To: Design office
Subject: Dexterous hand for our arms

We are a research group working on robot manipulation. We need a humanoid right hand with three fingers and a thumb, for our own arms and those of partner labs: about 20 a year.

Each digit needs three independently controlled motions. A finger must sweep at least 90 degrees at the knuckle and spread 15 degrees each way. Every driven joint should reach 150 degrees a second. The pad of any straight digit must press with 10 N and bear 10 N without a time limit, and the hand must hold a 3 kg object in a wrapping grasp. Our controllers need every joint's angle and the load on each digit, measured in the hand itself.

The arms are small, so everything beyond the arm's face must stay within 265 mm to the straight middle fingertip and 2.1 kg. The palm, digits aside, may be 125 mm wide and 105 mm deep.

The arm's face is ISO 9409-1-50-4-M6, with DIN 7984 screws. Its cable ends in a 2 x 3 Micro-Fit plug with 24 V for motors, a separate 24 V for logic, two returns and a CAN pair. We can spare 137 W in all. The safety relay cuts the motor supply only; sensing must go on.

Hands move between arms weekly. A change should take under five minutes, leave the arm's screws alone and always seat at the same angle. Experiments break things, so we must be able to replace a digit in our own lab. The rooms are dry, clean and at most 25 °C.

A precision machine shop will make the hand. It cuts no gears and will pay for no tooling beyond simple moulds that it can mill itself. One technician assembles. We aim at 20,000 euros a hand, parts and labour.

## Design

**What the hand has to withstand**

A finger is 111 mm long from knuckle to tip. Its pad bears out to 103 mm, where the metal core ends, so 10 N there asks 1.03 N m of the knuckle. Three loaded fingers bend the palm's foot with about 6 N m. Twelve controlled motions at 11 W take 132 W, which leaves 5 W for logic.

**Where twelve motors go**

1. *In the palm.* A 16 mm gear motor is 57 mm long and a finger's longest link 35 mm, so motors don't fit in the fingers. Between palm and wrist they don't fit either: 111 mm of finger, 91 mm of palm pad, 57 mm of motor and 22 mm of wrist make 281 mm, against 265.

2. *In rows behind each knuckle.* Nine finger motors side by side need 144 mm, against 125. I stand each finger's three motors one behind the other at 16.2 mm, with fingers 30 mm apart. The thumb's three lie across the palm, behind its pad.

3. *Twelve motors for sixteen joints.* A motor for every joint would take 16 × 11 = 176 W, against 137. So each end joint follows its middle joint 1:1 through a crossed pair of tendons.

**Moving a knuckle without gears**

4. *Two tendon loops as a differential.* A bevel differential would need gears that this shop can't cut. Instead, two loops run over free pulleys of 9 mm radius to both sides of the finger. Pulling together they flex it; pulling against each other they spread it. The price is that the two axes share their torque.

5. *Tendons of PBO braid, 0.5 mm.* The current limit of 0.6 N m on a drum of 4 mm radius gives 150 N. The braid holds 550 N; steel rope this thin holds roughly 200. It bends round as little as 14 of its diameters, so it is a wear part.

6. *Ratios.* The curl motor carries two joints. On a straight finger 10 N asks 10 × (53 + 26) mm = 0.79 N m. At 215:1 it would give 0.61 N m, so it gets 330:1. Above about 364:1 the thumb's middle joint would fall below 150 degrees a second.

| Axis | Needs, N m | Continuous / peak, N m |
|---|---|---|
| Finger flexion | 1.03 | 1.44 / 2.38 |
| Finger spread, 10 N sideways | 0.88 | 0.95 / 1.56 |
| Finger middle and end | 0.79 | 0.93 / 1.00 |
| Thumb swing | 1.12 | 1.28 / 2.11 |
| Thumb flexion | 0.90 | 1.44 / 2.38 |
| Thumb middle and end | 0.76 | 1.24 / 1.33 |

7. *Keeping loops taut.* Each drum has two spools. One is set with a key and locked; the other has a torsion spring that winds in up to 4 mm of slack. A ball bearing at the drum's far end shares the tendon pull with the gearhead.

**Links that also measure**

8. *7075-T6 links with a measuring leaf.* Two slots and two slits leave one strip of each proximal and middle link to carry the load past strain gauges. On a finger's proximal link it is 9 × 2.8 mm. 10 N at 71.5 mm gives 61 MPa, or 0.85 per mille, before tendon pull. A force sensor in the tip would miss contacts further down the finger.

9. *Bearings by load.* The knuckle axes, where tendon forces add up, run in bronze bushes on hardened 4 mm pins. Middle and end joints have small ball bearings. Each joint has a magnet and a Hall sensor.

**A frame inside a light skin**

10. *Milled frame, lightly loaded shells.* Two posts, 7 mm deep, carry the finger modules. At the cable slot, which leaves 6.3 mm of one post's width, 4.5 N m shared by two posts gives about 44 MPa. A plastic shell that carried the fingers would creep and let them drift out of place. The shells bear the push on the palm pad, about 30 N, and are 2 mm laser-sintered PA12: at 20 hands a year an injection mould would never pay within the cost aim.

11. *One finger module, three times.* The cost aim and the repairs both call for it. Each module has its own motors and drive board and sits on one dowel and two screws.

12. *A ring at the wrist.* Bolts would lie under the overhanging palm. A flange stays on the arm, and an M70 × 0.75 ring draws the neck down on it. A spigot centres the hand and an off-centre dowel allows one angle only.

**Power, wires and heat**

13. The power board keeps the motor and logic supplies apart, each with its own fuse, so sensing survives a stop. Four drive boards and a bridge board work on an internal CAN bus. Four fine wires run through each digit, close to its axes. A 25 mm fan draws air through the side vents. With 0.7 l/s warmed by 25 K it removes about 21 W, and the shell, with the frame at 60 °C in a room at 25 °C, sheds an estimated 20 W. Once a grasp stands, the drives hold each motor at the torque that 10 N on a straight digit asks, for an estimated 34 W with the boards.

**Making**

- Frame, plates, cheeks and links: milled 7075. The proximal links are slit last, so that they stay stiff for the other cuts.
- Flange, ring and neck: turned 7075.
- Board carrier and pad plate: laser-cut 5052.
- Pulleys on the loaded axes: turned phosphor bronze, nickel-plated. Coupling idlers: anodised aluminium.
- Joint pins and studs: 420 stainless, hardened and ground. Drums and spools: turned 303.
- Pads: NBR; tip caps: silicone. Both come from milled moulds.
- Wire clips and wrist grommet: printed resin.
- Bought: gear motors, ball bearings, magnets, gauges, ceramic tendon liners, fan, dowels, warning plate.

**Assembly and service**

1. Build each digit aside: joints, motors, drums, tendons, then rubber. Test it alone.
2. Screw the frame to the base plate, then the neck with its ring, socket and grommet.
3. Fit the thumb, the board carrier, the three fingers and the bridge board; plug in.
4. Close the back shell, with its fan and warning plate bonded on, then hook the palm shell over the thumb.
5. To change a finger, take off the shells and the bridge board, unplug it and undo two screws.

**Check against the brief**

- Three controlled motions per digit: met, 4 × 3 = 12 motors.
- Knuckle sweep: met, 100 degrees against 90, but only 70 forward of straight because the palm pad is in the way.
- Spread: met with the neighbours bent aside or spread the same way, 20 degrees each way. Missed toward a straight neighbour, where about 8 degrees are free: 12 mm between the tips, 83 mm out. 15 degrees there would take fingers 40 mm apart and a palm of about 130 mm, against 125: can you do without?
- Speed: met by calculation, 166 degrees a second against 150 at the slowest joint, one joint moving at a time.
- 10 N on a pad: torque met, 0.93 against 0.79 N m at the tightest axis that presses a pad. Sideways the spread has only 8% in hand on estimated friction, to be measured. At the extreme end of a finger's rubber the curl needs 0.96 N m, just over its continuous rating; a ratio of about 341:1 would cover that and has to be settled. Holding it without a time limit: to be tested. Half the current limit would give a finger's curl only 0.50 of its 0.79 N m, and friction would have to hold the rest, so the drives hold each motor at the torque that 10 N asks. Of the 4.7 W that a motor loses at its rating, that leaves 2.5 W on average: 12 × 2.5 + 4 = 34 W with the boards, against 41 W removed.
- 3 kg: not shown yet, even if the object lies in the fingers: 3 × 9.8 / 3 = 9.8 N on each, against 10 N in a standing grasp, leaves no room for an uneven share. The thumb squeezes with about 16 N, so at a friction of 0.5 a pinch alone holds 1.6 kg at first. Once the drives fall back to the torque for 10 N, it holds 2 × 0.5 × 10 / 9.8 = 1.0 kg, with only gearhead friction in reserve. But you ask for a wrap. A wrap that hangs on friction asks 3 × 9.8 / (2 × 0.5) = 29 N, so the fingers must press the object into the palm, where their 3 × 10 = 30 N is barely enough; that has to be tested, at the torque at which the drives hold a standing grasp. If it slips, that torque and the cooling must rise.
- Angles and loads measured: met in layout, accuracy to be tested. Tendon pull cancels most of the middle leaves' signal.
- Length 237 mm against 265, palm 110 mm wide against 125 and 93 mm deep against 105: met.
- Mass: 1.75 kg by budget against 2.1; to be weighed.
- Arm face, plug, sensing during a stop: met, with four M6 seats on 50 mm, six contacts at 5.5 A or less against 7, and separate ones for logic.
- Power: met. Each drive board limits its intake to 1.3 A: 4 × 1.3 × 24 + 4.8 = 129.6 W, or 136 W if the limits are 5% off. At 1.4 A, all four at once would miss by 2 W. The price is that a digit's three motors share 31 W, not the 33 W of their ratings.
- Change within five minutes: to be timed. One seating angle, arm's screws untouched: met.
- Digit replaced in the lab: met, quickly for a finger. The thumb goes in first, so the fingers and the board carrier come off before it.
- 20,000 euros: not costed; parts and the technician's hours have to be priced. Repeated modules, bought gearheads and untooled shells serve it.

Guarded by warnings only: there are no brakes, so without power only gearhead friction holds a grasp, and 3 kg could fall on someone. Twelve brakes would find 5 mm behind the thumb's motors and next to nothing left of the 137 W, so a yellow plate of 60 × 24 mm on the back shell, and the manual that goes with each hand, tell people to keep away from wherever a held object could fall. This hazard stays open: friction has to be tested with 3 kg and the motors off, and can you keep people clear?

Open weak spots: there is no slip clutch, so a knock above 0.8 × 1.9 / 0.079 = 19 N on a straight fingertip exceeds the curl gearhead's limit; a clutch at the drum has to be worked out. Tendon life is untested, so a cycling test must set when to renew them, and the joints are open, which suits your dry, clean rooms.

The full spread beside a straight neighbour isn't in the model below: if you can't do without it, a palm of 125 mm for fingers 40 mm apart has to be worked out. The manual, the clutch, the curl ratio, the costing, your answers on the spread and on falling objects, and the tests with 3 kg and with a lasting 10 N hold up the release.

design.py (build123d, millimetres) builds the pieces and their assembly, and ends with product, the parts list, where each made piece names the folder of its shop programs. Its other words: bodies: what moves as one, the first standing still; joins: how the copies of a body hold; joints: a tree, each at 0 in the pose drawn; stops: copies that meet at the end of a range; couples: gears, screws, belts and cables; springs: their two ends; cables: drawn only; order: each copy with the way it comes from, and how far; show: about six seconds of the product at work; stands: false if it is held, hung or bolted down; mounted: what a wall, door or bench holds; part_of: the larger machine; carries: the load of its use; yearly: how many are made in a year; spec: the ratings, loads, sizes and flows of such a product; drives: what moves each axis; tools: tool points with their payload; harnesses: wires and cables with their ends, holds and runs, cut to length. Part 1 of 4:

FILE: design.py
"""Tendon-driven right hand: three fingers and a thumb, 16 joints, 12 gear motors in the palm."""
import functools
import math
from collections import defaultdict, namedtuple

from build123d import *


# A digit's pieces are drawn with z along the digit, x along its flexion axes and the pads toward -y.
X, Y, Z = Vector(1, 0, 0), Vector(0, 1, 0), Vector(0, 0, 1)
SIDES = (-1, 1)
PITCH = {2: 0.4, 2.5: 0.45, 3: 0.5, 4: 0.7}
CLEAR = {2: 2.2, 2.5: 2.7, 3: 3.2, 4: 4.3, 6: 6.6}
LOOSE = 2.9  # for M2.5 in sheet and in printed walls
SUNK = 2.24  # head of an ISO 10642 screw, in diameters
LEAD_IN = 0.3
PRESS, DOWEL_FIT = 0.02, 0.007  # of pins in reamed holes; a hardened dowel is ground this much over its size
DOWEL_D, WRIST_DOWEL_D = 2.5, 3
RUN, GLUE_GAP = 0.05, 0.03  # play of a pulley on its pin, and of a bonded seat

# Wrist
ARM_CIRCLE, ARM_SPIGOT, ARM_DOWEL = 50, 31.5, 6  # ISO 9409-1-50-4-M6
FLANGE_D, FLANGE_Z, FLANGE_TOP, FLANGE_BORE = 68.5, 2, 8.5, 26
RING_D, RING_Z, RING_TOP, RING_NOTCHES, NOTCH_R, NOTCH_DEEP, NOTCH_TURN = 80, 4.5, 12, 12, 6.5, 2, 22
RING_THREAD, RING_PITCH, THREAD_PLAY = 70, 0.75, 0.08  # 6H/6g: each half is cut this much free, left bare and greased
NECK_D, NECK_TOP, COLLAR_D, COLLAR_TOP = 60, 26, 64, 16
NECK_LIP_D, NECK_LIP_TOP, NECK_BORE, NECK_FLOOR, NECK_WAY, NECK_SPIGOT_Z = 68, 10.3, 44, 12, 22, 5.5
NECK_CIRCLE, NECK_DOWEL_R, KEY_DOWEL_R = 52, 26, 17.5  # the flange has no other hole on the key dowel's circle
RING_LOCK_Z, LOCK_L, RING_LIFT = 9.5, 4, 4.5
FEED_TURN, FEED_Z, FEED_W, FEED_L, FEED_FACE = 212, 15, 10, 9, 31.5
FEED_WAYS = {"motor supply": (2.2, 18.5, 3.9), "arm bus": (-2.4, 18.5, 2.7)}  # place across it, height, diameter
SOCKET_TURN, SOCKET_Z, SOCKET_MOUTH, LATCH_ROOM = 68, 13.2, 31.5, (26.5, 7)  # at the back
SOCKET_W, SOCKET_H, SOCKET_L, SOCKET_PITCH = 9.9, 6.9, 16.9, 3  # Micro-Fit 2 x 3

# Housing; outlines are corners (across, up, radius)
WALL, SEAM_Y, SEAM_GAP, FRONT_Y, BOTTOM_Z = 2, -25, 0.3, -40, 24
BODY_SIDE = [(FRONT_Y, 29, 10.5), (15, 29, 10.5), (15, 90, 100), (12, 122, 18), (FRONT_Y, 137.5, 11.5)]
BODY_FRONT = [(53.5, 20), (53.5, 62, 400), (47.5, 140)]
BODY_EDGE = 10
HUMP_SIDE = [(-30, 27, 11), (34.9, 27, 11), (34.9, 110, 30), (26.5, 129.5, 11), (-30, 136, 11)]
HUMP_FRONT = [(41.2, 20), (41.2, 105, 40), (37, 140)]
HUMP_EDGE = 10.5
BULGE_SIDE = [(0, 30.5, 10), (44, 30.5, 10), (44, 79, 10), (0, 79, 10)]
BULGE_X, BULGE_EDGE = (-49.5, 52.5), 9
WARNING_PLATE, WARNING_Z = (60, 24, 0.5), 55  # on the bulge's flat back
CROWN_SIDE = [(FRONT_Y, 100), (34.4, 100), (32, 128.5, 8), (-28, 140.5, 22), (FRONT_Y, 134)]
RIDGE_SIDE, RIDGE_HALF = [(-6, 100), (20, 100), (20, 126, 2.5), (6, 133.5, 12), (-6, 135, 2.5)], 38.5
SKIRT_PLAN = [(-51, FRONT_Y), (51, FRONT_Y), (51, 16), (38, 36.8), (-38, 36.8), (-51, 16)]
LEDGE_PLAN = [(8, FRONT_Y + 1), (8, FRONT_Y), (20, FRONT_Y, 30), (38, -48), (50, -48), (55, FRONT_Y + 1), (55, 8), (8, 8)]
LEDGE_TOP, SKIRT_TOP, SKIRT_FLAT = 33, 32.4, 36
SHOULDER_FRONT = [(30, 25, 5.5), (55, 25, 5.5), (55, 81, 8), (45, 95, 5.5), (30, 95, 5.5)]
SHOULDER_BACK, SHOULDER_EDGE = 33, 5
POD_FRONT = [(-44, 37), (-54.6, 37), (-54.6, 71), (-44, 81)]
POD_PLAN = [(-44, -23.5), (-44, 11), (-54.6, 11, 2.4), (-54.6, -23.5, 2.4)]
VENT_Y, VENT_Z, VENT_H, VENT_BEVEL, VENT_RIB_Y = (-21, 8), (47.5, 55.5, 63.5), 3.6, 0.7, -7
OUTLET_X, OUTLET_Z = (4, 28), (88, 94, 100, 106)  # the warm air leaves behind the fingers' gearheads
FAN_SIDE, FAN_T, FAN_AT, FAN_HUB, FAN_BLADES = 25, 6, (-53, -4, 55.5), 12, 7  # bonded in a recess behind the pod's vents
WINDOW = [(21, LEDGE_TOP + 0.5, 1), (60, LEDGE_TOP + 0.5), (60, 76.5), (43, 76.5), (42, 80, 2), (21.5, 77, 1), (15.5, 64, 3), (17, 47, 20)]
WINDOW_BACK = -17
SLOT_W, SLOT_Z, SLOT_BACK, SLOT_LINING = 20, 117, 0, 1.3
SHELL_SCREWS = [(-46.5, 112), (-48.7, 85), (-50.3, 36), (47.5, 84)]
SHELL_SEAT_Y, SHELL_BOSS_D, INSERT_D, INSERT_L = -31, 6, 3, 4
HEAD_POCKET_D, HEAD_POCKET_DEEP, HEAD_NOTCH_R = 4.4, 12, 1.6
HEAD_NOTCH_TURNS = (175, 175, 205)  # from +x toward +z: the three left pockets open square to the flank
FLOOR_SCREWS = [(-39, -28), (39, -28), (-46, 13), (46, 13)]
# Palm pad: each corner (x, z, radius) and the point that it draws in to at the crown
PALM_PAD = [((-46, 32.5, 7), (-41, 38)), ((8, 27.5, 7), (1, 34)), ((9.5, 57, 40), (1, 58)), ((43, 118.3, 7), (30, 112.5)), ((-39, 118.3, 6), (-33, 112.5))]
PALM_PAD_LEVELS = [(0, 0), (3, 0.1), (6, 0.4), (8.5, 1)]  # height, share of the way drawn in
PAD_PLATE = [(-38, 40, 4), (-1, 37, 4), (0, 60, 4), (27, 110, 4), (-32, 110, 4)]
PAD_PLATE_T, PAD_SCREWS = 3, [(-31, 46), (-8, 44), (-26, 84), (4, 84)]

KNUCKLE_Y, FINGER_PITCH, KNUCKLE_Z, MIDDLE_RISE = -28, 30, 123, 5
FINGERS = {"ring": (-FINGER_PITCH, KNUCKLE_Z), "middle": (0, KNUCKLE_Z + MIDDLE_RISE), "index": (FINGER_PITCH, KNUCKLE_Z)}
POSE = {"ring": (-18, -3, 21), "middle": (-17, 0, 20), "index": (-9, 19, 2), "thumb": (90, -15, 4)}
FLEX_RANGE, SPREAD_RANGE, CURL_RANGE = (-30, 70), (-20, 20), (0, 90)
SWING_RANGE, THUMB_FLEX_RANGE = (30, 105), (-55, 45)
THUMB_FLEX_LIMIT = {30: 15, 40: 15, 60: 25, 80: 45, 100: 45, 105: 40}  # by swing: the controller keeps the thumb off the housing's shoulder and the palm pad
OVERRUN = 3  # from the end of a range to its stop
THUMB_AT, THUMB_TILT = (39, -27, 60.5), 10

# Joints
PIN_D, PIN_HOLE, PIN_END_D, PIN_SLIP = 4, 3.97, 2.5, 0.01  # a joint pin slides through its bearings, and is pressed into one cheek only
Bearing = namedtuple("Bearing", "name d w")
SMALL, LARGE = Bearing("Small", 7, 2), Bearing("Large", 9, 2.5)  # MR74 and 618/4: 115 and 225 N static
BEARING_SPLIT, BEARING_RELIEF, SHIM_T = 5.2, 6.1, 0.15
PIVOT_D, PIVOT_BORE, PIVOT_L, PIVOT_FLANGE_D, PIVOT_FLANGE_T, CAP_T = 5.5, 4.04, 2, 7, 0.5, 0.35  # bronze bushes of the knuckles: 30 MPa in a full grasp
MAGNET_D, MAGNET_W, MAGNET_GAP = 6, 2, 0.4
TIP_MAGNET, DISC_MAGNET, JOINT_MAGNET = (4.6, 4), (4, 3), (7, 3.96)  # bore and width; diameter and height; diameter and bore
TENDON_D, TENDON_HOLE = 0.5, 0.8
PULLEY_W, GROOVE_W, PULLEY_RIM, PULLEY_PLAY = 2, 1, 0.7, 0.025
GROOVE_FLOOR, TURN_FLOOR, RIM_LAND = 0.6, 1.1, 0.25  # of a pulley; the wide floor takes a full turn of tendon
KNUCKLE_R, SWING_R, JOINT_R, GUIDE_R, IDLER_R, DRUM_R = 9, 8, 5.5, 4, 3.5, 4  # to the tendon's middle: it bends round 14 to 36 of its diameters
WEB, IDLER_RIM, IDLER_HUB_D, IDLER_HUB_W, EDGE_BREAK = 3.4, 0.55, 4.5, 3.2, 0.1
LANES = [WEB - PULLEY_W / 2 + k * (PULLEY_W + PULLEY_PLAY) for k in (1, 2, 3)]  # the loops of the three motors, from the digit's middle plane
PIVOT_X = LANES[-1] + PULLEY_W / 2 + PULLEY_PLAY + PIVOT_FLANGE_T  # where a bush's flange bears
COUPLING_LANE = 2.2
GUIDE_AT, GUIDE_PIN_D, CROSS_DOWEL_D, CROSS_L, SHAFT_L = (9.2, -11.3), 4, 2, 24, 28

# Links
SPREAD_OFFSET, THUMB_OFFSET = 15, 22
Digit = namedtuple("Digit", "proximal middle half hub end_half end_hub cheek palm ear middle_ear core core_end tip_screw board slit middle_slit")
FINGER = Digit(proximal=35, middle=27, half=9, hub=8.5, end_half=8, end_hub=6.5, cheek=2.4, palm=-6, ear=21.5, middle_ear=14, core=5, core_end=26, tip_screw=15, board=17, slit=18.2, middle_slit=16.3)
THUMB = Digit(proximal=37, middle=30, half=12.5, hub=11, end_half=10.5, end_hub=7.5, cheek=2.5, palm=-7.5, ear=18, middle_ear=16, core=7.5, core_end=23, tip_screw=18, board=14.5, slit=15, middle_slit=18)
EDGE = 1  # round of the links' edges
LINK_WEB, GAUGE_POCKET = 1.4, (7.6, 0.35)  # the back of a link carries the board, and under it the gauges in a pocket: length, depth
Leaf = namedtuple("Leaf", "half thick rib")  # the measuring leaf of a link: half width, thickness, and the ends of the rib behind it
PROXIMAL_LEAF, MIDDLE_LEAF, LEAF_L, LEAF_SLOT, SLIT_W = Leaf(4.5, 2.8, (-6, 6.9)), Leaf(3.4, 2.6, (-6.2, 6.2)), 4.6, 2.1, 0.4  # 10 N on a fingertip, with the tendons' pull, strains them by about 0.8 and 0.1 per mille
ROOT_HALF, ROOT_DEEP, ROOT_R = 6.6, 6, 3.7  # a finger's root between the knuckle's lugs
ROOT_FLAT, ROOT_TOP, ROOT_SLOT, ROOT_RIB, WIRE_WAY_D = 2.2, 5.5, 3.4, 1.4, 3.6  # its underside and top
ROOT_WAY, LINER_D, LINER_L, LINER_EXIT_D = (LANES[0], 3.6, -ROOT_FLAT), 2.5, 5, 2.2  # each curl tendon enters the root in its pulley's plane
LINER_BORE, LINER_MOUTH, LINER_FLARE, SADDLE_HALF = 0.7, 3.5, 40, 2.2  # radius and angle of the liner's mouths
FRONT_LUG, REAR_LUG = (2.5, 4), (5.5, 7)  # thickness, radius
SPREAD_PLAY = 0.2  # end play of the root's bushes between the lugs
FORK_FLOOR, KEEPER_AT, KEEPER_D, KEEPER_L = 9.2, (-7.6, 8.3), 1.5, 10
KNUCKLE_HUB, LOBE_R, STOP_FACE, STOP_HALF = 5.2, 8.5, 5.5, 3.1  # a knuckle's lobes meet a post or land this far below its axis
WINDOW_W, ROOT_WINDOW, CHEEK_WINDOW = 2.2, [(1.4, 4.3), (3.5, 11.5)], [(0.3, 39.6), (5.9, 34.3)]  # for threading the tendons
ROOT_BARB, CHEEK_RECESS, PIN_SUNK = [(0.6, 9.4), (2.7, 8.8)], [(-1.4, 42.4, 1.1), (-1.9, 31.2, 1.1), (8.4, 32.6, 1.1)], 0.6
JIG_HOLE, JIG_HOLES, THUMB_JIG_HOLES = 1.2, [(-2.8, 31.3), (-4.4, 2.2)], [(6.5, 16.2), (8.3, 36.5)]  # for the pins of the stringing jig
PLAY = 0.2
THUMB_ROOT_R, THUMB_TAIL_R, THUMB_ANCHOR, THUMB_TONGUE_R, THUMB_WEB_Z, THUMB_MAGNET_TURN = 12, 10.2, (-1.1, 11.7), 9, 5.5, 47
CHANNEL, CORE_HUB, CORE_BLADE, CORE_DEEP = 3.4, 4.9, 1.7, 4.2  # half widths
CORE_Z = 12
PEG_AT, PEG_D, PEG_HALF, PEG_EYE, PEG_SLOT = (1.8, 8.3), 3, 4.8, 3.3, (1.1, 0.8)
HUB_FLANK, HUB_LANE = 5.3, 5.85  # a tendon lies beside each flank of the middle link's hub, nearly in line with its pulley at the knuckle
HEEL_Y, END_STOP = JOINT_R + 1.2, 4.7  # heels on the middle link and the core meet the back of the link before them
HUB_PIN_TURN, HUB_PIN_OUT, EYE_ROOM = 68, 3, 4.2  # a curl tendon ends beyond the rim of the cheek: from the back toward the tip, and beyond its hub
Stud = namedtuple("Stud", "d shank neck_d neck head_d head slope")
ANCHOR, HUB_PIN, IDLER_STUD = Stud(2, 4, 2.45, 1.6, 4.2, 0.4, 0.4), Stud(2, 1.9, 2.2, 1.6, 2.8, 0.4, 0), Stud(3, 5, 3.2, 3.3, 4, 0.4, 0)  # pressed in at H7/s6

# Pads: side outline, and sections (z, half width, half width of the face, y of the face, y of its shoulders)
# Their ends are mitred, so that they clear each other at 90 degrees
EAR_SEAT, BUSH_D, TIP_SCREW_Y, THUMB_SCOOP = 0.8, 2.8, 1.5, 7.5
MOULD_SEAM, TIP_ARCH, MIDDLE_ARCH = (0.5, 0.15), (10.4, 11), (10.2, 45)  # the mould's seam: width, height; arched lower edges: crown, radius
Pad = namedtuple("Pad", "side rows tongue seam", defaults=[None, False])
PROXIMAL_PAD = Pad([(-6.5, -3.5, 1), (-12, -1.5, 4), (-14, 20, 5), (-6.5, 28.2, 0.5), (-4, 25, 3), (3.2, 25, 3.2), (3.2, 18, 3.2), (-3.5, 17, 5), (-6.5, 6, 10)],
                   [(-4, 5, 2.8, -10.8, -8.5), (19, 10.8, 7, -12.2, -7), (30, 10.8, 8, -11.8, -7)], [(4.9, -3.3, 5.5), (9, 9), (20, 31)])
MIDDLE_PAD = Pad([(-6.6, 7.4), (-10, 9.6), (-10, 19.6), (-6, 21.5), (2.8, 16.3, 2.6), (2.8, 11.5, 2.6)],
                 [(6, 9.5, 8.6, -9.6, -8), (22, 9.5, 8.6, -9.6, -8)])
THUMB_PROXIMAL_PAD = Pad([(-11, 4.5, 1), (-15.5, 5, 2), (-19.5, 17, 6), (-17.4, 24, 1.5), (-11.6, 24, 2), (-8.8, 28.3, 0.6), (-5.5, 24.2, 6), (3.5, 23, 4), (3.5, 13.5, 4), (-6, 11, 6)],
                         [(3, 13.8, 7, -16, -11), (17, 14.3, 8.5, -18.3, -11.5), (33, 14.3, 8.5, -18, -11.5)], seam=True)
THUMB_MIDDLE_PAD = Pad([(-8, 9.9), (-13, 12, 2), (-13, 20.4, 2), (-7.6, 23.6, 0.6), (-4.5, 20.5, 4), (3.8, 20, 3.4), (3.8, 12, 3.4), (-4, 12, 4)],
                       [(8, 12.6, 8.5, -12.8, -9), (25, 12.6, 8.5, -12.8, -9)], seam=True)
# Tips: sections (z, half width, y of the pad, y of the back, corner radius)
FINGER_TIP = [(7.6, 8.4, -5.6, 6.6, 2.2), (14, 8.8, -8.6, 6.8, 2.4), (21, 9, -9.5, 7, 3), (26.5, 8.6, -8.4, 6.9, 3.8), (30.5, 7.3, -6, 6.5, 4.2), (33.2, 5.1, -3, 5.4, 3.4), (34.3, 2.2, -0.2, 3.4, 1.5)]
THUMB_TIP = [(8.2, 10.4, -6.3, 9.5, 2.5), (13, 10.6, -9.2, 10, 3.5), (18, 10.4, -10, 10.3, 4.5), (22.5, 9.7, -8.4, 10.3, 5), (25.8, 8.4, -5.8, 9.7, 5), (28.1, 6, -2.4, 8, 4.2), (29, 2.8, 1, 5.2, 1.8)]

# Drives; heights count from the gearhead's face
MOTOR_D, GEARHEAD_L, MOTOR_L, MOTOR_PITCH = 16, 29.4, 28, 16.2
MOTOR_PILOT, MOTOR_SHAFT, MOTOR_SHAFT_L, MOTOR_FLAT, MOTOR_SCREW_R = 6, 3, 7.5, 1.2, 6
PLATE_T = 2.5
HUB_D, HUB_Z, HUB_W, HUB_RIM, COLLET_D = 8.6, 2.8, 3.4, 0.3, 9
BARREL_W, SEAT_D, DRUM_FLANGE_W = 2, 10.4, 0.5  # a barrel has room for four turns; the longest stroke winds 1.3 beside the 1.5 dead ones
COIL_D, COIL_WIRE, COIL_PITCH, COIL_TURNS, LEG_BEND, LEG_END, COIL_WOUND = 10, 0.7, 0.8, 4, 1.1, 2.7, 110  # 8 N on the strand, and 4 N with all slack taken up
CLAW_Z, CLAW_ANGLE, TAKE_UP = 4.8, 70, 60  # 4 mm of tendon
SPRUNG_Z = HUB_Z + HUB_W + COIL_PITCH
SPOOL_Z = SPRUNG_Z + BARREL_W + 2 * DRUM_FLANGE_W
COVER_Z = SPOOL_Z + BARREL_W + HUB_W + 0.3
KNOT_R, KNOT_CHORD, KNOT_POCKET_D, SPOOL_SCREW_L = 3.6, 2.8, 1.6, 2.5
MOTOR_TORQUE, MOTOR_RPM, GEAR_EFFICIENCY, GEAR_LIMIT = 0.0026, 23000, 0.65, 0.6  # N m; the speed at that torque; the current limit, under the gearhead's 0.8 N m
GEARS = {"Knuckle motor": 215, "Curl motor": 330}  # four stages each; a curl motor carries the middle and the end joint
TENDON_EFFICIENCY, TOP_SPEED = 0.88, 180  # the controller's degrees a second

# Finger module, about its knuckle
FACE_Z, MOTOR_Y = -25, [19.8 + k * MOTOR_PITCH for k in range(3)]
CHEEK_X, CHEEK_T, CHEEK_R, KEY_HOLE = 9.6, 3, 7.5, 4.5
CHEEK_OUT = CHEEK_X + CHEEK_T
SHAFT_END = CHEEK_OUT + MAGNET_GAP + MAGNET_W
RIB_Y, RIB_H, COVER_T, POST_BACK = MOTOR_Y[0] + MOTOR_PITCH / 2, 6.8, 4, 13
COVER_MIDDLE = FACE_Z + COVER_Z + COVER_T / 2
CHEEK_SCREWS = [(8, FACE_Z + RIB_H / 2), (RIB_Y, FACE_Z + 5), (16, COVER_MIDDLE), (RIB_Y, COVER_MIDDLE)]
CHEEK_DOWELS = [(RIB_Y, FACE_Z + 2), (25, COVER_MIDDLE)]  # with the guide pin they line up plate, cheeks and cover
LIP_Y, LIP_H, LIP_SCREW_X, MODULE_DOWEL_Y = (2, 5), 7, 6, 8

# Thumb module, about its middle motor's face; x points down and z toward the thumb
THUMB_AXIS = (-2.8, 28.5)
THUMB_MOTOR_X, THUMB_WINDING = (0, -MOTOR_PITCH, MOTOR_PITCH), (1, 1, -1)
THUMB_HALF_L, THUMB_HALF_W, THUMB_POST_X, THUMB_POST_H, THUMB_SCREW_X, THUMB_DOWEL_Y = 27.4, 9, 22, 12.3, 24.6, -3.8
THUMB_MOUNT_Z, MOUNT_SINK, THUMB_COVER_T, THUMB_FORK_HALF, CURL_STEP_Z, CURL_POST_TOP = 2.8, 3.5, 3, 5.8, 14, 21
THUMB_SIDE, THUMB_SPRING_HANDS = (1, 1, -1), (1, 1, 1)  # for each loop: the side in x of the strand that passes under the swing shaft; the way its opening strand pulls
# Idlers turn the strands from the drums toward the swing pulleys: centre and bearing of the stud, for the front and back strand of each knuckle loop
KNUCKLE_IDLERS = {(1, 1): (6.8, -6.8, 13.3, 263), (1, -1): (-11.7, 7.2, 13.9, 114), (2, 1): (-6.8, -6, 13.5, 275), (2, -1): (11.7, 7.2, 12.4, 66)}
CURL_IDLERS, IDLER_WALL = {1: (9.2, -18), -1: (7.9, -14.4)}, 2.8  # from the swing axis; from a stud's middle to the edge of its boss

# Palm frame
BASE_T = 4
BASE_TOP = NECK_TOP + BASE_T
BASE_PLAN = [(43, -34, 4), (43, 2, 6), (48.7, 9, 3), (48.7, 15.2, 3), (36, 33, 3)]
FRAME_Y, BEAM_BACK, FRAME_HALF, POST_X = (-18, -11), -16.7, 39.6, (9, 20.5)
FRAME_SCREW_X, FRAME_DOWEL_X, FOOT_BEAM, CABLE_SLOT = (-35, -19, 19, 35), (-28, 28), 6, (-15, 83)
IDLER_NOTCH = (17, (41, 66))
SHEET, SHEET_R, CARRIER_Y, WING_X = 2, 2, 32.5, -38.4
CARRIER_SCREWS = [(-7, 26), (23, 26)]
CARRIER_X, CARRIER_TOP, FOOT_X, FOOT_Y = 40, 54, 32, 22
WING = [(CARRIER_Y - SHEET_R, 37), (CARRIER_Y - SHEET_R, CARRIER_TOP), (6, CARRIER_TOP, 2), (6, 77, 2), (-5, 77, 2), (-5, 36, 2), (6, 36), (8, 37)]
LEAD_NOTCH = [(-19, CARRIER_TOP), (-19, 43.5), (-27.5, 43.5), (-27.5, CARRIER_TOP)]  # behind the power board's soldered wires
WIRE_GATE = (-46, -12)
BUNDLE_D, CLIP, GROMMET_D, GROMMET_L, GROMMET_AT = 1.4, 2.6, 3, 2.5, (0, 4.85, 4.8)  # for a digit's sensor wires

# Boards: length, width, thickness, screw holes, and place and turn of the gauges under it
Board = namedtuple("Board", "length width thick holes gauges", defaults=[()])
DRIVE_BOARD = Board(40, 30, 1, [(-17, -1.5), (17, -1.5)])
POWER_BOARD = Board(76, 22, 1, [(-20, -5), (33, -5)])
BRIDGE_BOARD = Board(48, 20, 1, [(-15, -6), (15, -6)])
KNUCKLE_BOARD = Board(8, 7, 0.8, [])
PROXIMAL_BOARD = Board(9, 13, 0.8, [], [(-2.3, -0.5, 0), (2.3, -0.5, 180)])
MIDDLE_BOARD = Board(6.4, 13.6, 0.8, [], [(0.4, -1, 0)])
SPACER_L, STANDOFF_L = 1, 7
GAUGE, LEAD_D, LEAD_L, LEAD_HOLE = (4.2, 5.5, 0.1), 0.25, 1.4, 0.4
GAUGE_LEADS = [(1.6, k - 1.5) for k in range(4)]  # bent up through plated holes, soldered from above, and clipped; the gauge's foil keeps the joints off the metal
THERMAL_PAD, THERMAL_PAD_T = (27, 9), 1.2  # squeezed to the spacers' length
DRIVE_BOARD_AT, KNUCKLE_BOARD_AT, THUMB_BOARD_AT, POWER_BOARD_AT = (39, -63), (3, -7.5), (2, 56.5), (2, 50)


def outline(plane, corners):
    """A sketch through corners (u, v) or (u, v, radius)."""
    points, runs = [Vector(*c[:2]) for c in corners], []
    for k, corner in enumerate(corners):
        here, radius = points[k], corner[2] if len(corner) > 2 else 0
        back, on = (points[k - 1] - here).normalized(), (points[(k + 1) % len(points)] - here).normalized()
        half = math.radians(back.get_angle(on)) / 2
        reach = radius / math.tan(half)
        runs.append([here + back * reach, here + (back + on).normalized() * (radius / math.sin(half) - radius), here + on * reach] if radius else [here])
    with BuildSketch(plane) as sketch:
        with BuildLine():
            for k, run in enumerate(runs):
                if (run[0] - runs[k - 1][-1]).length > 1e-6:
                    Line(runs[k - 1][-1], run[0])
                if len(run) == 3:
                    ThreePointArc(*run)
        make_face()
    return sketch.sketch


def across(axis, at):
    """The plane square to an axis: it is drawn on in (y, z), (x, z) or (x, y)."""
    return {"x": Plane.YZ.offset(at), "y": Plane.XZ.offset(-at), "z": Plane.XY.offset(at)}[axis]


def prism(axis, start, end, corners, mode=Mode.ADD):
    extrude(outline(across(axis, start), corners), amount=end - start, dir={"x": X, "y": Y, "z": Z}[axis], mode=mode)


def block(xs, ys, zs, mode=Mode.ADD):
    with Locations([(sum(xs) / 2, sum(ys) / 2, sum(zs) / 2)]):
        Box(*(abs(b - a) for a, b in (xs, ys, zs)), mode=mode)


def rod(at, along, d, length, mode=Mode.ADD):
    with Locations(Plane(at, z_dir=along)):
        Cylinder(d / 2, length, align=(Align.CENTER, Align.CENTER, Align.MIN), mode=mode)


def turned(corners):
    """Revolves corners (radius, z) about z."""
    revolve(outline(Plane.XZ, corners), Axis.Z)


def both(half):
    """A symmetric outline from its right half."""
    return half + [(-c[0], *c[1:]) for c in reversed(half) if c[0]]


def oblong(us, vs, radius=0):
    return [(us[0], vs[0], radius), (us[1], vs[0], radius), (us[1], vs[1], radius), (us[0], vs[1], radius)]


def polar(radius, degrees):
    return radius * math.cos(math.radians(degrees)), radius * math.sin(math.radians(degrees))


def swung(corners, degrees):
    """Corners turned counter-clockwise about the origin."""
    cos, sin = polar(1, degrees)
    return [(u * cos - v * sin, u * sin + v * cos, *radius) for u, v, *radius in corners]


def stop_angles(limits):
    return limits[0] - OVERRUN, limits[1] + OVERRUN


def slot(xs, ends, width):
    """Cuts a round-ended slot between two places (y, z)."""
    start, end = (Vector(*p) for p in ends)
    with BuildSketch(across("x", xs[0])) as sketch:
        SlotCenterPoint((start + end) / 2, end, width)
    extrude(sketch.sketch, amount=xs[1] - xs[0], dir=X, mode=Mode.SUBTRACT)


# A hole: "drill", "ream", "tap" or a flat "seat"; mouth is the diameter of its lead-in or countersink.
Bore = namedtuple("Bore", "kind d at along depth blind mouth", defaults=(False, 0))


def bore_section(b):
    """Corners (radius, depth) of a hole. Below a blind thread the tap drill goes on for three pitches."""
    r, lead = b.d / 2, (b.mouth - b.d) / 2
    wall = ([(r + lead, 0), (r, lead)] if b.mouth else [(r, 0)]) + [(r, b.depth)]
    if b.blind and b.kind == "tap":
        wall += [(r - PITCH[b.d] / 2, b.depth), (r - PITCH[b.d] / 2, b.depth + 3 * PITCH[b.d])]
    return [(0, 0), *wall, (0, wall[-1][1] + wall[-1][0] * math.tan(math.radians(20)) * b.blind)]


def bores(holes):
    for b in holes:
        mouth = Plane(b.at, z_dir=b.along)
        revolve(outline(Plane(b.at, x_dir=mouth.x_dir, z_dir=-mouth.y_dir), bore_section(b)), Axis(b.at, b.along), mode=Mode.SUBTRACT)


def bearing_seat(size, at, along):
    """The thin outer ring is bonded against a shoulder: a press fit would take up the balls' play."""
    return Bore("seat", size.d + GLUE_GAP, at, along, size.w, mouth=size.d + 2 * LEAD_IN)


def pivot_seat(at, along, depth, kind="ream"):
    return Bore(kind, PIVOT_D + GLUE_GAP, at, along, depth, mouth=PIVOT_D + 2 * LEAD_IN)


def dowel_hole(d, fit, at, along, depth, blind=False):
    return Bore("ream", d + fit, at, along, depth, blind, d + 2 * LEAD_IN)


def countersunk(d, at, along, depth):
    return Bore("drill", CLEAR[d], at, along, depth, mouth=SUNK * d)


def side_edges(part):
    """The edges round a part's two end faces in x."""
    faces = part.faces().filter_by(Axis.X).group_by(Axis.X)
    return [e for f in faces[0] + faces[-1] for e in f.outer_wire().edges()]


# ---------------------------------------------------------------- wrist
ARM_SCREWS = [polar(ARM_CIRCLE / 2, 45 + 90 * k) for k in range(4)]
NECK_SCREWS = [polar(NECK_CIRCLE / 2, 90 * k) for k in range(4)]
FLANGE_DOWEL, BASE_DOWEL = polar(KEY_DOWEL_R, 15), polar(NECK_DOWEL_R, 135)
ARM_FLANGE_HOLES = [*(Bore("seat", 11, (*p, FLANGE_TOP), -Z, 4.2) for p in ARM_SCREWS),  # for the arm's DIN 7984 M6 screws
                    *(Bore("drill", CLEAR[6], (*p, FLANGE_TOP), -Z, FLANGE_TOP - FLANGE_Z) for p in ARM_SCREWS),
                    Bore("ream", ARM_DOWEL, (0, ARM_CIRCLE / 2, FLANGE_TOP), -Z, FLANGE_TOP - FLANGE_Z, mouth=6.6),
                    dowel_hole(WRIST_DOWEL_D, RUN, (*FLANGE_DOWEL, FLANGE_TOP), -Z, FLANGE_TOP - FLANGE_Z)]
RING_LOCKS = [Vector(*polar(1, NOTCH_TURN + s * 90)) for s in SIDES]
COUPLING_RING_HOLES = [Bore("tap", 2, way * (NECK_LIP_D / 2 + LOCK_L + 0.1) + Z * RING_LOCK_Z, -way, LOCK_L + 0.4, True) for way in RING_LOCKS]
NECK_NOTCHES = [(FEED_TURN, FEED_Z, FEED_W), (SOCKET_TURN, SOCKET_Z, SOCKET_H)]
WRIST_NECK_HOLES = [*(Bore("tap", 4, (*p, NECK_TOP), -Z, 8, True) for p in NECK_SCREWS),
                    dowel_hole(WRIST_DOWEL_D, -PRESS, (*BASE_DOWEL, NECK_TOP), -Z, 7, True), dowel_hole(WRIST_DOWEL_D, -PRESS, (*FLANGE_DOWEL, FLANGE_TOP), Z, NECK_FLOOR - FLANGE_TOP)]


def make_arm_flange():
    with BuildPart() as flange:
        turned([(FLANGE_BORE / 2, 0), (ARM_SPIGOT / 2 - LEAD_IN, 0), (ARM_SPIGOT / 2, LEAD_IN), (ARM_SPIGOT / 2, FLANGE_Z), (FLANGE_D / 2, FLANGE_Z),
                (FLANGE_D / 2, RING_Z), (RING_THREAD / 2, RING_Z), (RING_THREAD / 2, FLANGE_TOP - 0.5), (RING_THREAD / 2 - 0.5, FLANGE_TOP),
                (FLANGE_BORE / 2 + 0.5, FLANGE_TOP), (FLANGE_BORE / 2, FLANGE_TOP - 0.5)])
        bores(ARM_FLANGE_HOLES)
    return flange.part


def make_coupling_ring():
    """A union nut: it draws the neck's lip down on the arm flange, and two set screws lock it on the lip's rim.
    Socket and grommet lie within its bore, so it lifts clear of its thread while the hand is set on spigot and dowel."""
    bore, relief = COLLAR_D / 2 + 0.25, RING_THREAD / 2 + 0.2
    with BuildPart() as ring:
        turned([(RING_THREAD / 2, RING_Z), (RING_D / 2 - 0.5, RING_Z), (RING_D / 2, RING_Z + 0.5), (RING_D / 2, RING_TOP - 0.5), (RING_D / 2 - 0.5, RING_TOP),
                (bore, RING_TOP), (bore, NECK_LIP_TOP), (relief, NECK_LIP_TOP), (relief, NECK_LIP_TOP - 2 * RING_PITCH), (RING_THREAD / 2, NECK_LIP_TOP - 2 * RING_PITCH)])
        with BuildSketch(Plane.XY.offset(RING_Z)):
            with PolarLocations(RING_D / 2 + NOTCH_R - NOTCH_DEEP, RING_NOTCHES, start_angle=NOTCH_TURN):  # finger notches
                Circle(NOTCH_R)
        extrude(amount=RING_TOP - RING_Z, mode=Mode.SUBTRACT)
        bores(COUPLING_RING_HOLES)
    return ring.part


def make_wrist_neck():
    spigot = (FLANGE_BORE - RUN) / 2
    with BuildPart() as neck:
        turned([(NECK_WAY / 2, NECK_SPIGOT_Z), (spigot - LEAD_IN, NECK_SPIGOT_Z), (spigot, NECK_SPIGOT_Z + LEAD_IN), (spigot, FLANGE_TOP), (NECK_LIP_D / 2, FLANGE_TOP),
                (NECK_LIP_D / 2, NECK_LIP_TOP), (COLLAR_D / 2, NECK_LIP_TOP), (COLLAR_D / 2, COLLAR_TOP - 0.5), (COLLAR_D / 2 - 0.5, COLLAR_TOP), (NECK_D / 2, COLLAR_TOP),
                (NECK_D / 2, NECK_TOP), (NECK_BORE / 2, NECK_TOP), (NECK_BORE / 2, NECK_FLOOR), (NECK_WAY / 2, NECK_FLOOR)])
        for turn, z, width in NECK_NOTCHES:
            with BuildSketch(Plane.XY.offset(z)):
                with PolarLocations(NECK_CIRCLE / 2, 1, start_angle=turn):
                    Rectangle(20, width + PLAY)
            extrude(amount=NECK_TOP - z, mode=Mode.SUBTRACT)
        prism("z", SOCKET_Z, NECK_TOP, swung(oblong((LATCH_ROOM[0], RING_D / 2), (-LATCH_ROOM[1], 0), 3.1), SOCKET_TURN), Mode.SUBTRACT)  # for the plug's latch
        bores(WRIST_NECK_HOLES)
    return neck.part


def make_wrist_grommet():
    """Fills its notch in the neck, and grips the two bundles that come across from the socket."""
    with BuildPart() as grommet:
        block((FEED_FACE - FEED_L, FEED_FACE), (-FEED_W / 2, FEED_W / 2), (FEED_Z, BOTTOM_Z - PLAY))
        fillet(grommet.faces().sort_by(Axis.X)[-1].edges().filter_by(Axis.Z), 0.5)
        bores([Bore("drill", d, (FEED_FACE, y, z), -X, FEED_L) for y, z, d in FEED_WAYS.values()])
    return grommet.part


# ---------------------------------------------------------------- housing
def inset(corners, by):
    """A counter-clockwise outline, moved inward."""
    points, moved = [Vector(*c[:2]) for c in corners], []
    for k, corner in enumerate(corners):
        a, b = (Z.cross(way).normalized() for way in (points[k] - points[k - 1], points[(k + 1) % len(points)] - points[k]))
        here, radius = points[k] + (a + b) * (by / (1 + a.dot(b))), corner[2] if len(corner) > 2 else 0
        moved.append((here.X, here.Y, radius and radius - math.copysign(by, a.cross(b).Z)))
    return moved


def swelling(side, front, edge, by):
    """What a side outline and a front outline share, with its flanks' edges rounded."""
    with BuildPart() as body:
        prism("x", -60, 60, inset(side, by))
        prism("y", -60, 60, inset(front, by), Mode.INTERSECT)
        flanks = [e for f in body.faces() if abs(f.normal_at().X) > 0.9 for e in f.edges()]
        fillet([e for e in flanks if sum(e.is_same(o) for o in flanks) == 1], edge - by)
    return body.part


@functools.cache
def housing(by):
    """The palm's outer body, or the room inside a wall."""
    with BuildPart() as shoulder:
        prism("y", FRONT_Y + by, SHOULDER_BACK - by, inset(SHOULDER_FRONT, by))
        fillet([e for f in shoulder.faces().filter_by(Axis.Y) for e in f.edges()], SHOULDER_EDGE - by)
    with BuildPart() as pod:
        prism("y", FRONT_Y, -FRONT_Y, inset(POD_FRONT[::-1], by))
        prism("z", 0, 100, inset(POD_PLAN, by), Mode.INTERSECT)
    crown = FINGER_PITCH - SLOT_W / 2 - 0.6
    with BuildPart() as body:
        add(swelling(BODY_SIDE, both(BODY_FRONT), BODY_EDGE, by))
        add(swelling(HUMP_SIDE, both(HUMP_FRONT), HUMP_EDGE, by))  # over the fingers' motors
        add(swelling(BULGE_SIDE, oblong(BULGE_X, (0, 100)), BULGE_EDGE, by))  # over the power board
        add(shoulder.part)
        prism("x", by - crown, crown - by, inset(CROWN_SIDE, by))
        prism("x", by - RIDGE_HALF, RIDGE_HALF - by, inset(RIDGE_SIDE, by))
        add(pod.part)
        prism("z", BOTTOM_Z + by, SKIRT_TOP - by, inset(SKIRT_PLAN, by))
        block((by - WALL - SKIRT_FLAT, SKIRT_FLAT + WALL - by), (FRONT_Y + by, SKIRT_PLAN[3][1] - by), (BOTTOM_Z + by, 42))
        if by:  # the skirt is open to the room above it
            prism("z", NECK_TOP, 40, both([(SKIRT_FLAT, -34.6), (44, -34.6), (47, -29), (47, 5), (43.6, 8), (43.6, 23), (SKIRT_FLAT, 34)]))
        else:
            prism("z", BOTTOM_Z, LEDGE_TOP, LEDGE_PLAN)
    return body.part


@functools.cache
def shells():
    face = POD_FRONT[1][0]
    with BuildPart() as room:
        add(housing(WALL))
        for x, z in SHELL_SCREWS:
            rod((x, FRONT_Y, z), Y, SHELL_BOSS_D, SEAM_Y + 7 - FRONT_Y, Mode.SUBTRACT)
        for x, z in FINGERS.values():
            block((x - SLOT_W / 2 - SLOT_LINING, x + SLOT_W / 2 + SLOT_LINING), (FRONT_Y, SEAM_Y + 5), (z - 4, 150), Mode.SUBTRACT)
    with BuildPart() as shell:
        add(housing(0))
        add(room.part, mode=Mode.SUBTRACT)
        for x, z in FINGERS.values():
            block((x - SLOT_W / 2, x + SLOT_W / 2), (FRONT_Y - 1, SLOT_BACK), (SLOT_Z, 150), Mode.SUBTRACT)
            reach, r = CHEEK_X + CHEEK_T + 0.4, CHEEK_R + 0.5
            prism("x", x - reach, x + reach, [(KNUCKLE_Y - r, z - r), (KNUCKLE_Y + r + 1, z - r), (KNUCKLE_Y + r + 1, z + r, 5), (KNUCKLE_Y - r, z + r, r)], Mode.SUBTRACT)
        prism("y", FRONT_Y - 1, WINDOW_BACK, WINDOW, Mode.SUBTRACT)
        for z in VENT_Z:
            vent, mouth = (oblong((VENT_Y[0] - by, VENT_Y[1] + by), (z - VENT_H / 2 - by, z + VENT_H / 2 + by), 0.5 + by) for by in (0, VENT_BEVEL))
            prism("x", -56, -46, vent, Mode.SUBTRACT)
            loft([outline(across("x", face), mouth), outline(across("x", face + VENT_BEVEL), vent)], mode=Mode.SUBTRACT)
        block((face + 0.5, FAN_AT[0]), (VENT_RIB_Y - 0.6, VENT_RIB_Y + 0.6), (VENT_Z[-1] - VENT_H / 2, VENT_Z[-1] + VENT_H / 2))
        block((FAN_AT[0], face + WALL + 1), *((at - FAN_SIDE / 2 - PLAY, at + FAN_SIDE / 2 + PLAY) for at in FAN_AT[1:]), Mode.SUBTRACT)
        for s in SIDES:
            for z in OUTLET_Z:
                prism("y", 31, 36, oblong([s * x for x in OUTLET_X], (z - VENT_H / 2, z + VENT_H / 2), 0.5), Mode.SUBTRACT)
        rod((0, 0, BOTTOM_Z), Z, NECK_D + 1, WALL + 1, Mode.SUBTRACT)
        block((-NECK_D / 2 - 0.6, NECK_D / 2 + 0.6), (SEAM_Y, 0), (BOTTOM_Z, NECK_TOP + 1), Mode.SUBTRACT)
        prism("z", BOTTOM_Z, NECK_TOP + 1, oblong((WIRE_GATE[0] - 2.6, WIRE_GATE[0] + 2.6), (SEAM_Y - 2.5, WIRE_GATE[1] + 5), 2.5), Mode.SUBTRACT)
        for (x, z), turn in zip(SHELL_SCREWS, HEAD_NOTCH_TURNS):  # open down to the screw's seat, so that no feather edge stands beside its head
            notch = oblong((0, HEAD_POCKET_DEEP), (-HEAD_POCKET_D / 2, HEAD_POCKET_D / 2), HEAD_NOTCH_R)
            extrude(outline(Plane((x, SHELL_SEAT_Y, z), x_dir=-Y, z_dir=X.rotate(Axis.Y, -turn)), notch), amount=HEAD_POCKET_D, mode=Mode.SUBTRACT)
        bores([*(Bore("drill", HEAD_POCKET_D, (x, SHELL_SEAT_Y, z), -Y, HEAD_POCKET_DEEP) for x, z in SHELL_SCREWS),
               *(Bore("drill", 2.4, (x, SHELL_SEAT_Y, z), Y, 11.5) for x, z in SHELL_SCREWS),
               *(Bore("drill", INSERT_D, (x, SEAM_Y, z), Y, INSERT_L + 1) for x, z in SHELL_SCREWS),
               *(Bore("drill", LOOSE, (*p, BOTTOM_Z), Z, WALL) for p in FLOOR_SCREWS),
               *(Bore("drill", LOOSE, (x, FRONT_Y, z), Y, WALL) for x, z in PAD_SCREWS)])
    return shell.part


def make_palm_shell():
    with BuildPart() as groove:  # the shadow line along the seam
        block((-60, 60), (SEAM_Y - 2 * SEAM_GAP, SEAM_Y), (0, 150))
        add(housing(2 * SEAM_GAP), mode=Mode.SUBTRACT)
        block((0, 60), (FRONT_Y, 0), (0, LEDGE_TOP + 1), Mode.SUBTRACT)
    with BuildPart() as shell:
        add(shells())
        split(bisect_by=across("y", SEAM_Y), keep=Keep.TOP)
        add(groove.part, mode=Mode.SUBTRACT)
    return shell.part


def make_back_shell():
    with BuildPart() as shell:
        add(shells())
        split(bisect_by=across("y", SEAM_Y), keep=Keep.BOTTOM)
    return shell.part


def make_palm_pad():
    with BuildPart() as pad:
        loft([outline(across("y", FRONT_Y - high), [(x + (u - x) * share, z + (v - z) * share, r * (1 - share / 3)) for (x, z, r), (u, v) in PALM_PAD])
              for high, share in PALM_PAD_LEVELS])
        prism("y", FRONT_Y - PAD_PLATE_T, FRONT_Y, inset(PAD_PLATE, -PLAY), Mode.SUBTRACT)
    return pad.part


PAD_PLATE_HOLES = [Bore("tap", 2.5, (*p, PAD_PLATE_T), -Z, PAD_PLATE_T) for p in PAD_SCREWS]


def make_pad_plate():
    with BuildPart() as plate:
        prism("z", 0, PAD_PLATE_T, PAD_PLATE)
        bores(PAD_PLATE_HOLES)
    return plate.part


# ---------------------------------------------------------------- links
LUG_IN = ROOT_DEEP + PIVOT_FLANGE_T + SPREAD_PLAY / 2
LUG_FRONT, LUG_REAR = -LUG_IN - FRONT_LUG[0], LUG_IN + REAR_LUG[0]
PIN_MOUTH = PIN_D + 2 * LEAD_IN
SHAFT_HOLE = dowel_hole(PIN_D, -PIN_SLIP, (WEB, 0, 0), -X, 2 * WEB)


def magnet_seat(at, along):
    return Bore("seat", DISC_MAGNET[0] + RUN, at, along, DISC_MAGNET[1] + 0.3)


SPREAD_MAGNET = magnet_seat(Vector(0, (LUG_IN + LUG_REAR) / 2, SPREAD_OFFSET + REAR_LUG[1]), -Z)
THUMB_MAGNET_WAY = X.rotate(Axis.Y, -THUMB_MAGNET_TURN)
THUMB_MAGNET = magnet_seat(Z * THUMB_OFFSET + THUMB_MAGNET_WAY * THUMB_TONGUE_R, -THUMB_MAGNET_WAY)
SPREAD_END_D, SPREAD_EYE_D = 3, 2
SPREAD_HOLES = [Bore("ream", PIN_HOLE, (0, LUG_REAR, SPREAD_OFFSET), -Y, REAR_LUG[0], mouth=PIN_MOUTH), Bore("ream", SPREAD_END_D, (0, -LUG_IN, SPREAD_OFFSET), -Y, FRONT_LUG[0])]

KNUCKLE_LINK_HOLES = [SHAFT_HOLE, SPREAD_MAGNET, Bore("drill", KEEPER_D + RUN, (WEB, *KEEPER_AT), -X, 2 * WEB), *SPREAD_HOLES,
                      Bore("seat", GROMMET_D, (0, LUG_REAR, GROMMET_AT[2]), -Y, LUG_REAR - 2.5)]
THUMB_KNUCKLE_HOLES = [SHAFT_HOLE, THUMB_MAGNET, dowel_hole(PIN_D, -PIN_SLIP, (0, -WEB, THUMB_OFFSET), Y, 2 * WEB)]


def make_knuckle_link():
    """A web between the knuckle's pulleys, and a fork for the spread axis. Two lobes stop the flexion, and a saddle in the fork the spread."""
    top, (back, front), (cos, sin) = SPREAD_OFFSET + REAR_LUG[1], stop_angles(FLEX_RANGE), polar(1, stop_angles(SPREAD_RANGE)[1])
    saddle = SPREAD_OFFSET - (ROOT_FLAT + WEB * sin) / cos
    fork = both([(LUG_IN, SPREAD_OFFSET), (LUG_IN, FORK_FLOOR, 1.1), (SADDLE_HALF, FORK_FLOOR, 1.1), (SADDLE_HALF, saddle)])
    with BuildPart() as link:
        rod(X * -WEB, X, 2 * LOBE_R, 2 * WEB)
        prism("x", -WEB, WEB, [*swung([(LIP_Y[0], 0), (LIP_Y[0], -40)], -front), (0, -40), *swung([(40, -STOP_FACE), (0, -STOP_FACE), (-2.5, -4.4)], -back)], Mode.SUBTRACT)
        block((-WEB, WEB), (0, top), (1.5, top), Mode.SUBTRACT)
        rod(X * -WEB, X, 2 * KNUCKLE_HUB, 2 * WEB)
        prism("x", -WEB, WEB, [(-LOBE_R, 0), (KNUCKLE_HUB, 0), (KNUCKLE_HUB, 4.5, 2), (LUG_REAR, SPREAD_OFFSET - REAR_LUG[1]), (LUG_REAR, SPREAD_OFFSET),
                               *fork, (LUG_FRONT, SPREAD_OFFSET), (LUG_FRONT, 5, 20)])
        for (thick, radius), way in ((FRONT_LUG, -Y), (REAR_LUG, Y)):
            rod(Z * SPREAD_OFFSET + way * LUG_IN, way, 2 * radius, thick)
        for s in SIDES:  # room for the pulleys and the curl tendons
            rod(X * s * WEB, X * s, 2 * (KNUCKLE_R + PULLEY_RIM + 0.5), REAR_LUG[1], Mode.SUBTRACT)
            block((s * WEB, s * top), (-top, top), (0, SPREAD_OFFSET - 4.5), Mode.SUBTRACT)
        prism("z", 3.2, SPREAD_OFFSET, oblong((-2, 2), (-1.8, 3.6), 1.6), Mode.SUBTRACT)  # wire way
        bores(KNUCKLE_LINK_HOLES)
    return link.part


def make_thumb_knuckle():
    """A cross link. Two flats at the swing shaft meet the fork's land; two horns at the flexion shaft meet the anchor dowel and the link's back."""
    (out, over), (back, front) = stop_angles(SWING_RANGE), stop_angles(THUMB_FLEX_RANGE)
    corner = swung([(0, -STOP_FACE / math.cos(math.radians(over - out) / 2), STOP_FACE + 1)], -(out + over) / 2)
    dowel = math.degrees(math.atan2(*THUMB_ANCHOR[::-1]) + math.asin(DOWEL_D / 2 / math.hypot(*THUMB_ANCHOR)))
    swept = [(0, 0), *swung([(THUMB_TONGUE_R / 2, THUMB_WEB_Z), (30, THUMB_WEB_Z)], back), (30, 30), polar(40, dowel + front)]
    with BuildPart() as link:
        with BuildSketch(Plane((0, 0, THUMB_OFFSET), x_dir=X, z_dir=-Y)):
            Circle(THUMB_ROOT_R)
            Polygon(*swept, align=None, mode=Mode.SUBTRACT)
            Circle(THUMB_TONGUE_R)
        extrude(amount=WEB, both=True)
        prism("x", -WEB, WEB, [(-WEB, THUMB_OFFSET), (-WEB, swung([(-THUMB_FORK_HALF, -STOP_FACE)], -over)[0][1] + 0.1), *corner,
                               *swung([(THUMB_FORK_HALF, -STOP_FACE, 0.5)], -out), (KNUCKLE_HUB, -3, 4), (KNUCKLE_HUB, 5, 4), (WEB, 9), (WEB, THUMB_OFFSET)])
        bores(THUMB_KNUCKLE_HOLES)
    return link.part


def pin_holes(half, cheek, z):
    """For a stepped pin, which goes in from the right and stops on the left cheek."""
    return [Bore("ream", PIN_HOLE, (half, 0, z), -X, cheek, mouth=PIN_MOUTH), Bore("ream", PIN_END_D, (cheek - half, 0, z), -X, cheek)]


def coupling_anchor(d):
    return d.proximal - d.hub - 1


def knot_holes(d):
    return [Bore("drill", TENDON_HOLE, (s * COUPLING_LANE, d.hub - LINK_WEB, coupling_anchor(d)), Y, LINK_WEB, mouth=TENDON_HOLE + 2 * LEAD_IN) for s in SIDES]


def proximal_holes(d):
    return [*pin_holes(d.half, d.cheek, d.proximal), *(Bore("tap", 2, (s * d.half, 0, d.ear), X * -s, d.cheek) for s in SIDES), *knot_holes(d)]


PROXIMAL_LINK_HOLES = [*proximal_holes(FINGER), *(pivot_seat((0, s * ROOT_DEEP, 0), Y * -s, PIVOT_L + 0.1, "seat") for s in SIDES),
                       Bore("ream", ANCHOR.d, (ROOT_HALF, 0, 0), -X, 2 * ROOT_HALF),
                       Bore("drill", WIRE_WAY_D, (0, 0, -ROOT_FLAT), Z, ROOT_FLAT + ROOT_TOP), Bore("drill", PIN_D + 1, (0, -ROOT_DEEP, 0), Y, 2 * ROOT_DEEP),
                       *(Bore(kind, d, (s * ROOT_WAY[0], s * ROOT_WAY[1], -ROOT_FLAT), Z, depth) for s in SIDES
                         for kind, d, depth in (("seat", LINER_D + RUN, LINER_L), ("drill", LINER_EXIT_D, ROOT_FLAT + ROOT_TOP + 2))),
                       Bore("drill", JIG_HOLE, (-FINGER.half, *JIG_HOLES[0]), X, FINGER.cheek), Bore("drill", JIG_HOLE, (-ROOT_HALF, *JIG_HOLES[1]), X, 1.5, True)]
THUMB_PROXIMAL_HOLES = [*proximal_holes(THUMB), dowel_hole(DOWEL_D, GLUE_GAP, (THUMB.half, *THUMB_ANCHOR), -X, 2 * THUMB.half),
                        *(Bore("drill", JIG_HOLE, (THUMB.half, *p), -X, THUMB.cheek) for p in THUMB_JIG_HOLES),
                        pivot_seat((THUMB.half, 0, 0), -X, 2 * THUMB.half)._replace(mouth=0)]  # both are reamed right through, and caps close the bushes' seats
ROOT_FRONT = [(ROOT_HALF, -ROOT_FLAT, 0.5), (ROOT_HALF, 3), (FINGER.half, 17), (FINGER.half, 50)]


def open_fork(d):
    """Opens a proximal link's far end for the middle link's hub; a tongue of the back stays, for the coupling tendons and as the joint's stop."""
    inner, root = d.half - d.cheek, d.proximal - d.hub - 3
    prism("y", -15, 15, both([(STOP_HALF, d.proximal - 1, 1), (STOP_HALF, root, 1.6), (inner, root, 1.6), (inner, 60)]), Mode.SUBTRACT)


def gauge_z(d, link):
    """Along a "proximal" or a "middle" link, whose board lies end for end."""
    return d.board + PROXIMAL_BOARD.gauges[0][1] if link == "proximal" else middle_board_z(d) - MIDDLE_BOARD.gauges[0][1]


def measuring_leaf(leaf, half, back, z, slit, pocket_half, pocket_end):
    """Two slots free a strip of a link's back, and both walls are slit, so that this leaf alone carries the load past the gauges.
    It is bent by the load on the tip and by the pull of the tendon that crosses it, which the controller parts by the joints' angles. If the tendon overloads it, the slits close before it yields."""
    web, (length, depth), rib_half = back - LINK_WEB, GAUGE_POCKET, half - EDGE - PLAY
    prism("y", back - PLAY, web + depth + leaf.thick, oblong((-rib_half, rib_half), [z + end for end in leaf.rib], 1.5))
    prism("y", web, web + depth, oblong((-pocket_half, pocket_half), (z - length / 2, pocket_end), 2.1), Mode.SUBTRACT)
    prism("y", -15, web + depth, oblong((-leaf.half - 1.5, leaf.half + 1.5), (z - LEAF_L / 2, z + LEAF_L / 2), 1.6), Mode.SUBTRACT)  # opens the slots to the channel
    for s in SIDES:
        prism("y", -15, 15, oblong((s * leaf.half, s * (leaf.half + LEAF_SLOT)), (z - LEAF_L / 2, z + LEAF_L / 2), LEAF_SLOT / 2), Mode.SUBTRACT)
        block((s * (leaf.half + LEAF_SLOT / 2), s * 15), (-15, 15), (slit - SLIT_W / 2, slit + SLIT_W / 2), Mode.SUBTRACT)


def make_proximal_link():
    d, inner = FINGER, FINGER.half - FINGER.cheek
    with BuildPart() as link:
        prism("x", -d.half, d.half, [(d.palm, -8), (ROOT_DEEP, -8), (ROOT_DEEP, REAR_LUG[1] + 0.8, 1.6), (d.hub, 10, 2), (d.hub, d.proximal), (d.palm, d.proximal)])
        rod((-d.half, 0, d.proximal), X, 2 * d.hub, 2 * d.half)
        fillet(link.edges().filter_by(Axis.X).filter_by_position(Axis.Y, d.palm - 0.1, d.palm + 0.1).sort_by(Axis.Z)[-1], 1.6)
        fillet(side_edges(link.part), EDGE)
        prism("y", -15, 15, both(ROOT_FRONT), Mode.INTERSECT)
        for s in SIDES:
            rod(Y * s * ROOT_SLOT, Y * s, 2 * ROOT_R, ROOT_DEEP - ROOT_SLOT)
            lean = [(-s * ROOT_HALF, 0.7), (-s * ROOT_HALF, -ROOT_FLAT), (s * (1.1 - ROOT_HALF), -ROOT_FLAT)]
            prism("y", s * ROOT_RIB, s * ROOT_DEEP, lean, Mode.SUBTRACT)  # the inner knuckle tendons lean in here when the finger spreads
        prism("y", -15, ROOT_DEEP - 0.8, both([(5.4, ROOT_TOP, 1.6), (inner, 14), (inner, 60)]), Mode.SUBTRACT)
        prism("y", -15, d.hub - LINK_WEB, both([(6, 10.3, 1.6), (inner, 15), (inner, 60)]), Mode.SUBTRACT)
        open_fork(d)
        measuring_leaf(PROXIMAL_LEAF, d.half, d.hub, gauge_z(d, "proximal"), d.slit, 6, d.board + PROXIMAL_BOARD.width / 2 + 0.4)
        for s in SIDES:
            for window in (ROOT_WINDOW, ROOT_BARB):
                slot((s * 5, s * d.half), window, WINDOW_W)
        prism("x", -d.half, PIN_SUNK - d.half, CHEEK_RECESS, Mode.SUBTRACT)
        slot((-inner, -d.half), CHEEK_WINDOW, WINDOW_W)  # the right cheek holds the pin's press fit, and stays whole
        bores(PROXIMAL_LINK_HOLES)
    return link.part


def make_thumb_proximal():
    d, inner, r = THUMB, THUMB.half - THUMB.cheek, THUMB_TAIL_R
    with BuildPart() as link:
        prism("x", -d.half, d.half, [(d.palm, d.proximal), (d.palm, 9.5), (-THUMB_ROOT_R, 5, 6), (2.5 - r, -r, r), (r - 1.4, -r, r), (d.hub, THUMB_WEB_Z - 1, 10), (d.hub, d.proximal)])
        rod((-d.half, 0, d.proximal), X, 2 * d.hub, 2 * d.half)
        fillet(link.edges().filter_by(Axis.X).filter_by_position(Axis.Z, 9, d.proximal - 1), 2)
        fillet(side_edges(link.part), EDGE)
        block((-inner, inner), (-15, d.hub - LINK_WEB), (-15, 60), Mode.SUBTRACT)
        prism("y", -15, 15, both([(inner, -20), (inner, 7.6, 1.6), (6, 7.6, 1.6), (4, THUMB_WEB_Z, 1)]), Mode.SUBTRACT)
        open_fork(d)
        measuring_leaf(PROXIMAL_LEAF, d.half, d.hub, gauge_z(d, "proximal"), d.slit, 6, d.board + PROXIMAL_BOARD.width / 2 + 0.4)
        bores(THUMB_PROXIMAL_HOLES)
    return link.part


def hub_sizes(d):
    """The middle link's hub: half width, lane of its tendons, and their radius."""
    return d.half - d.cheek - PLAY, HUB_LANE, d.hub - 0.9


def hub_pin_hole(d, s):
    return Bore("ream", HUB_PIN.d, (s * HUB_FLANK, *polar(hub_sizes(d)[2] + HUB_PIN_OUT, HUB_PIN_TURN)), X * -s, HUB_FLANK - CHANNEL)


def middle_holes(d):
    half = hub_sizes(d)[0]
    return [*pin_holes(d.end_half, d.end_half - CORE_HUB - PLAY, d.middle), *(bearing_seat(LARGE, (s * half, 0, 0), X * -s) for s in SIDES),
            Bore("drill", BEARING_RELIEF, (half, 0, 0), -X, 2 * half),
            *(Bore("tap", 2, (s * d.end_half, 0, d.middle_ear), X * -s, d.end_half - CHANNEL) for s in SIDES), *(hub_pin_hole(d, s) for s in SIDES)]


def middle_board_z(d):
    return d.middle / 2 + PLAY
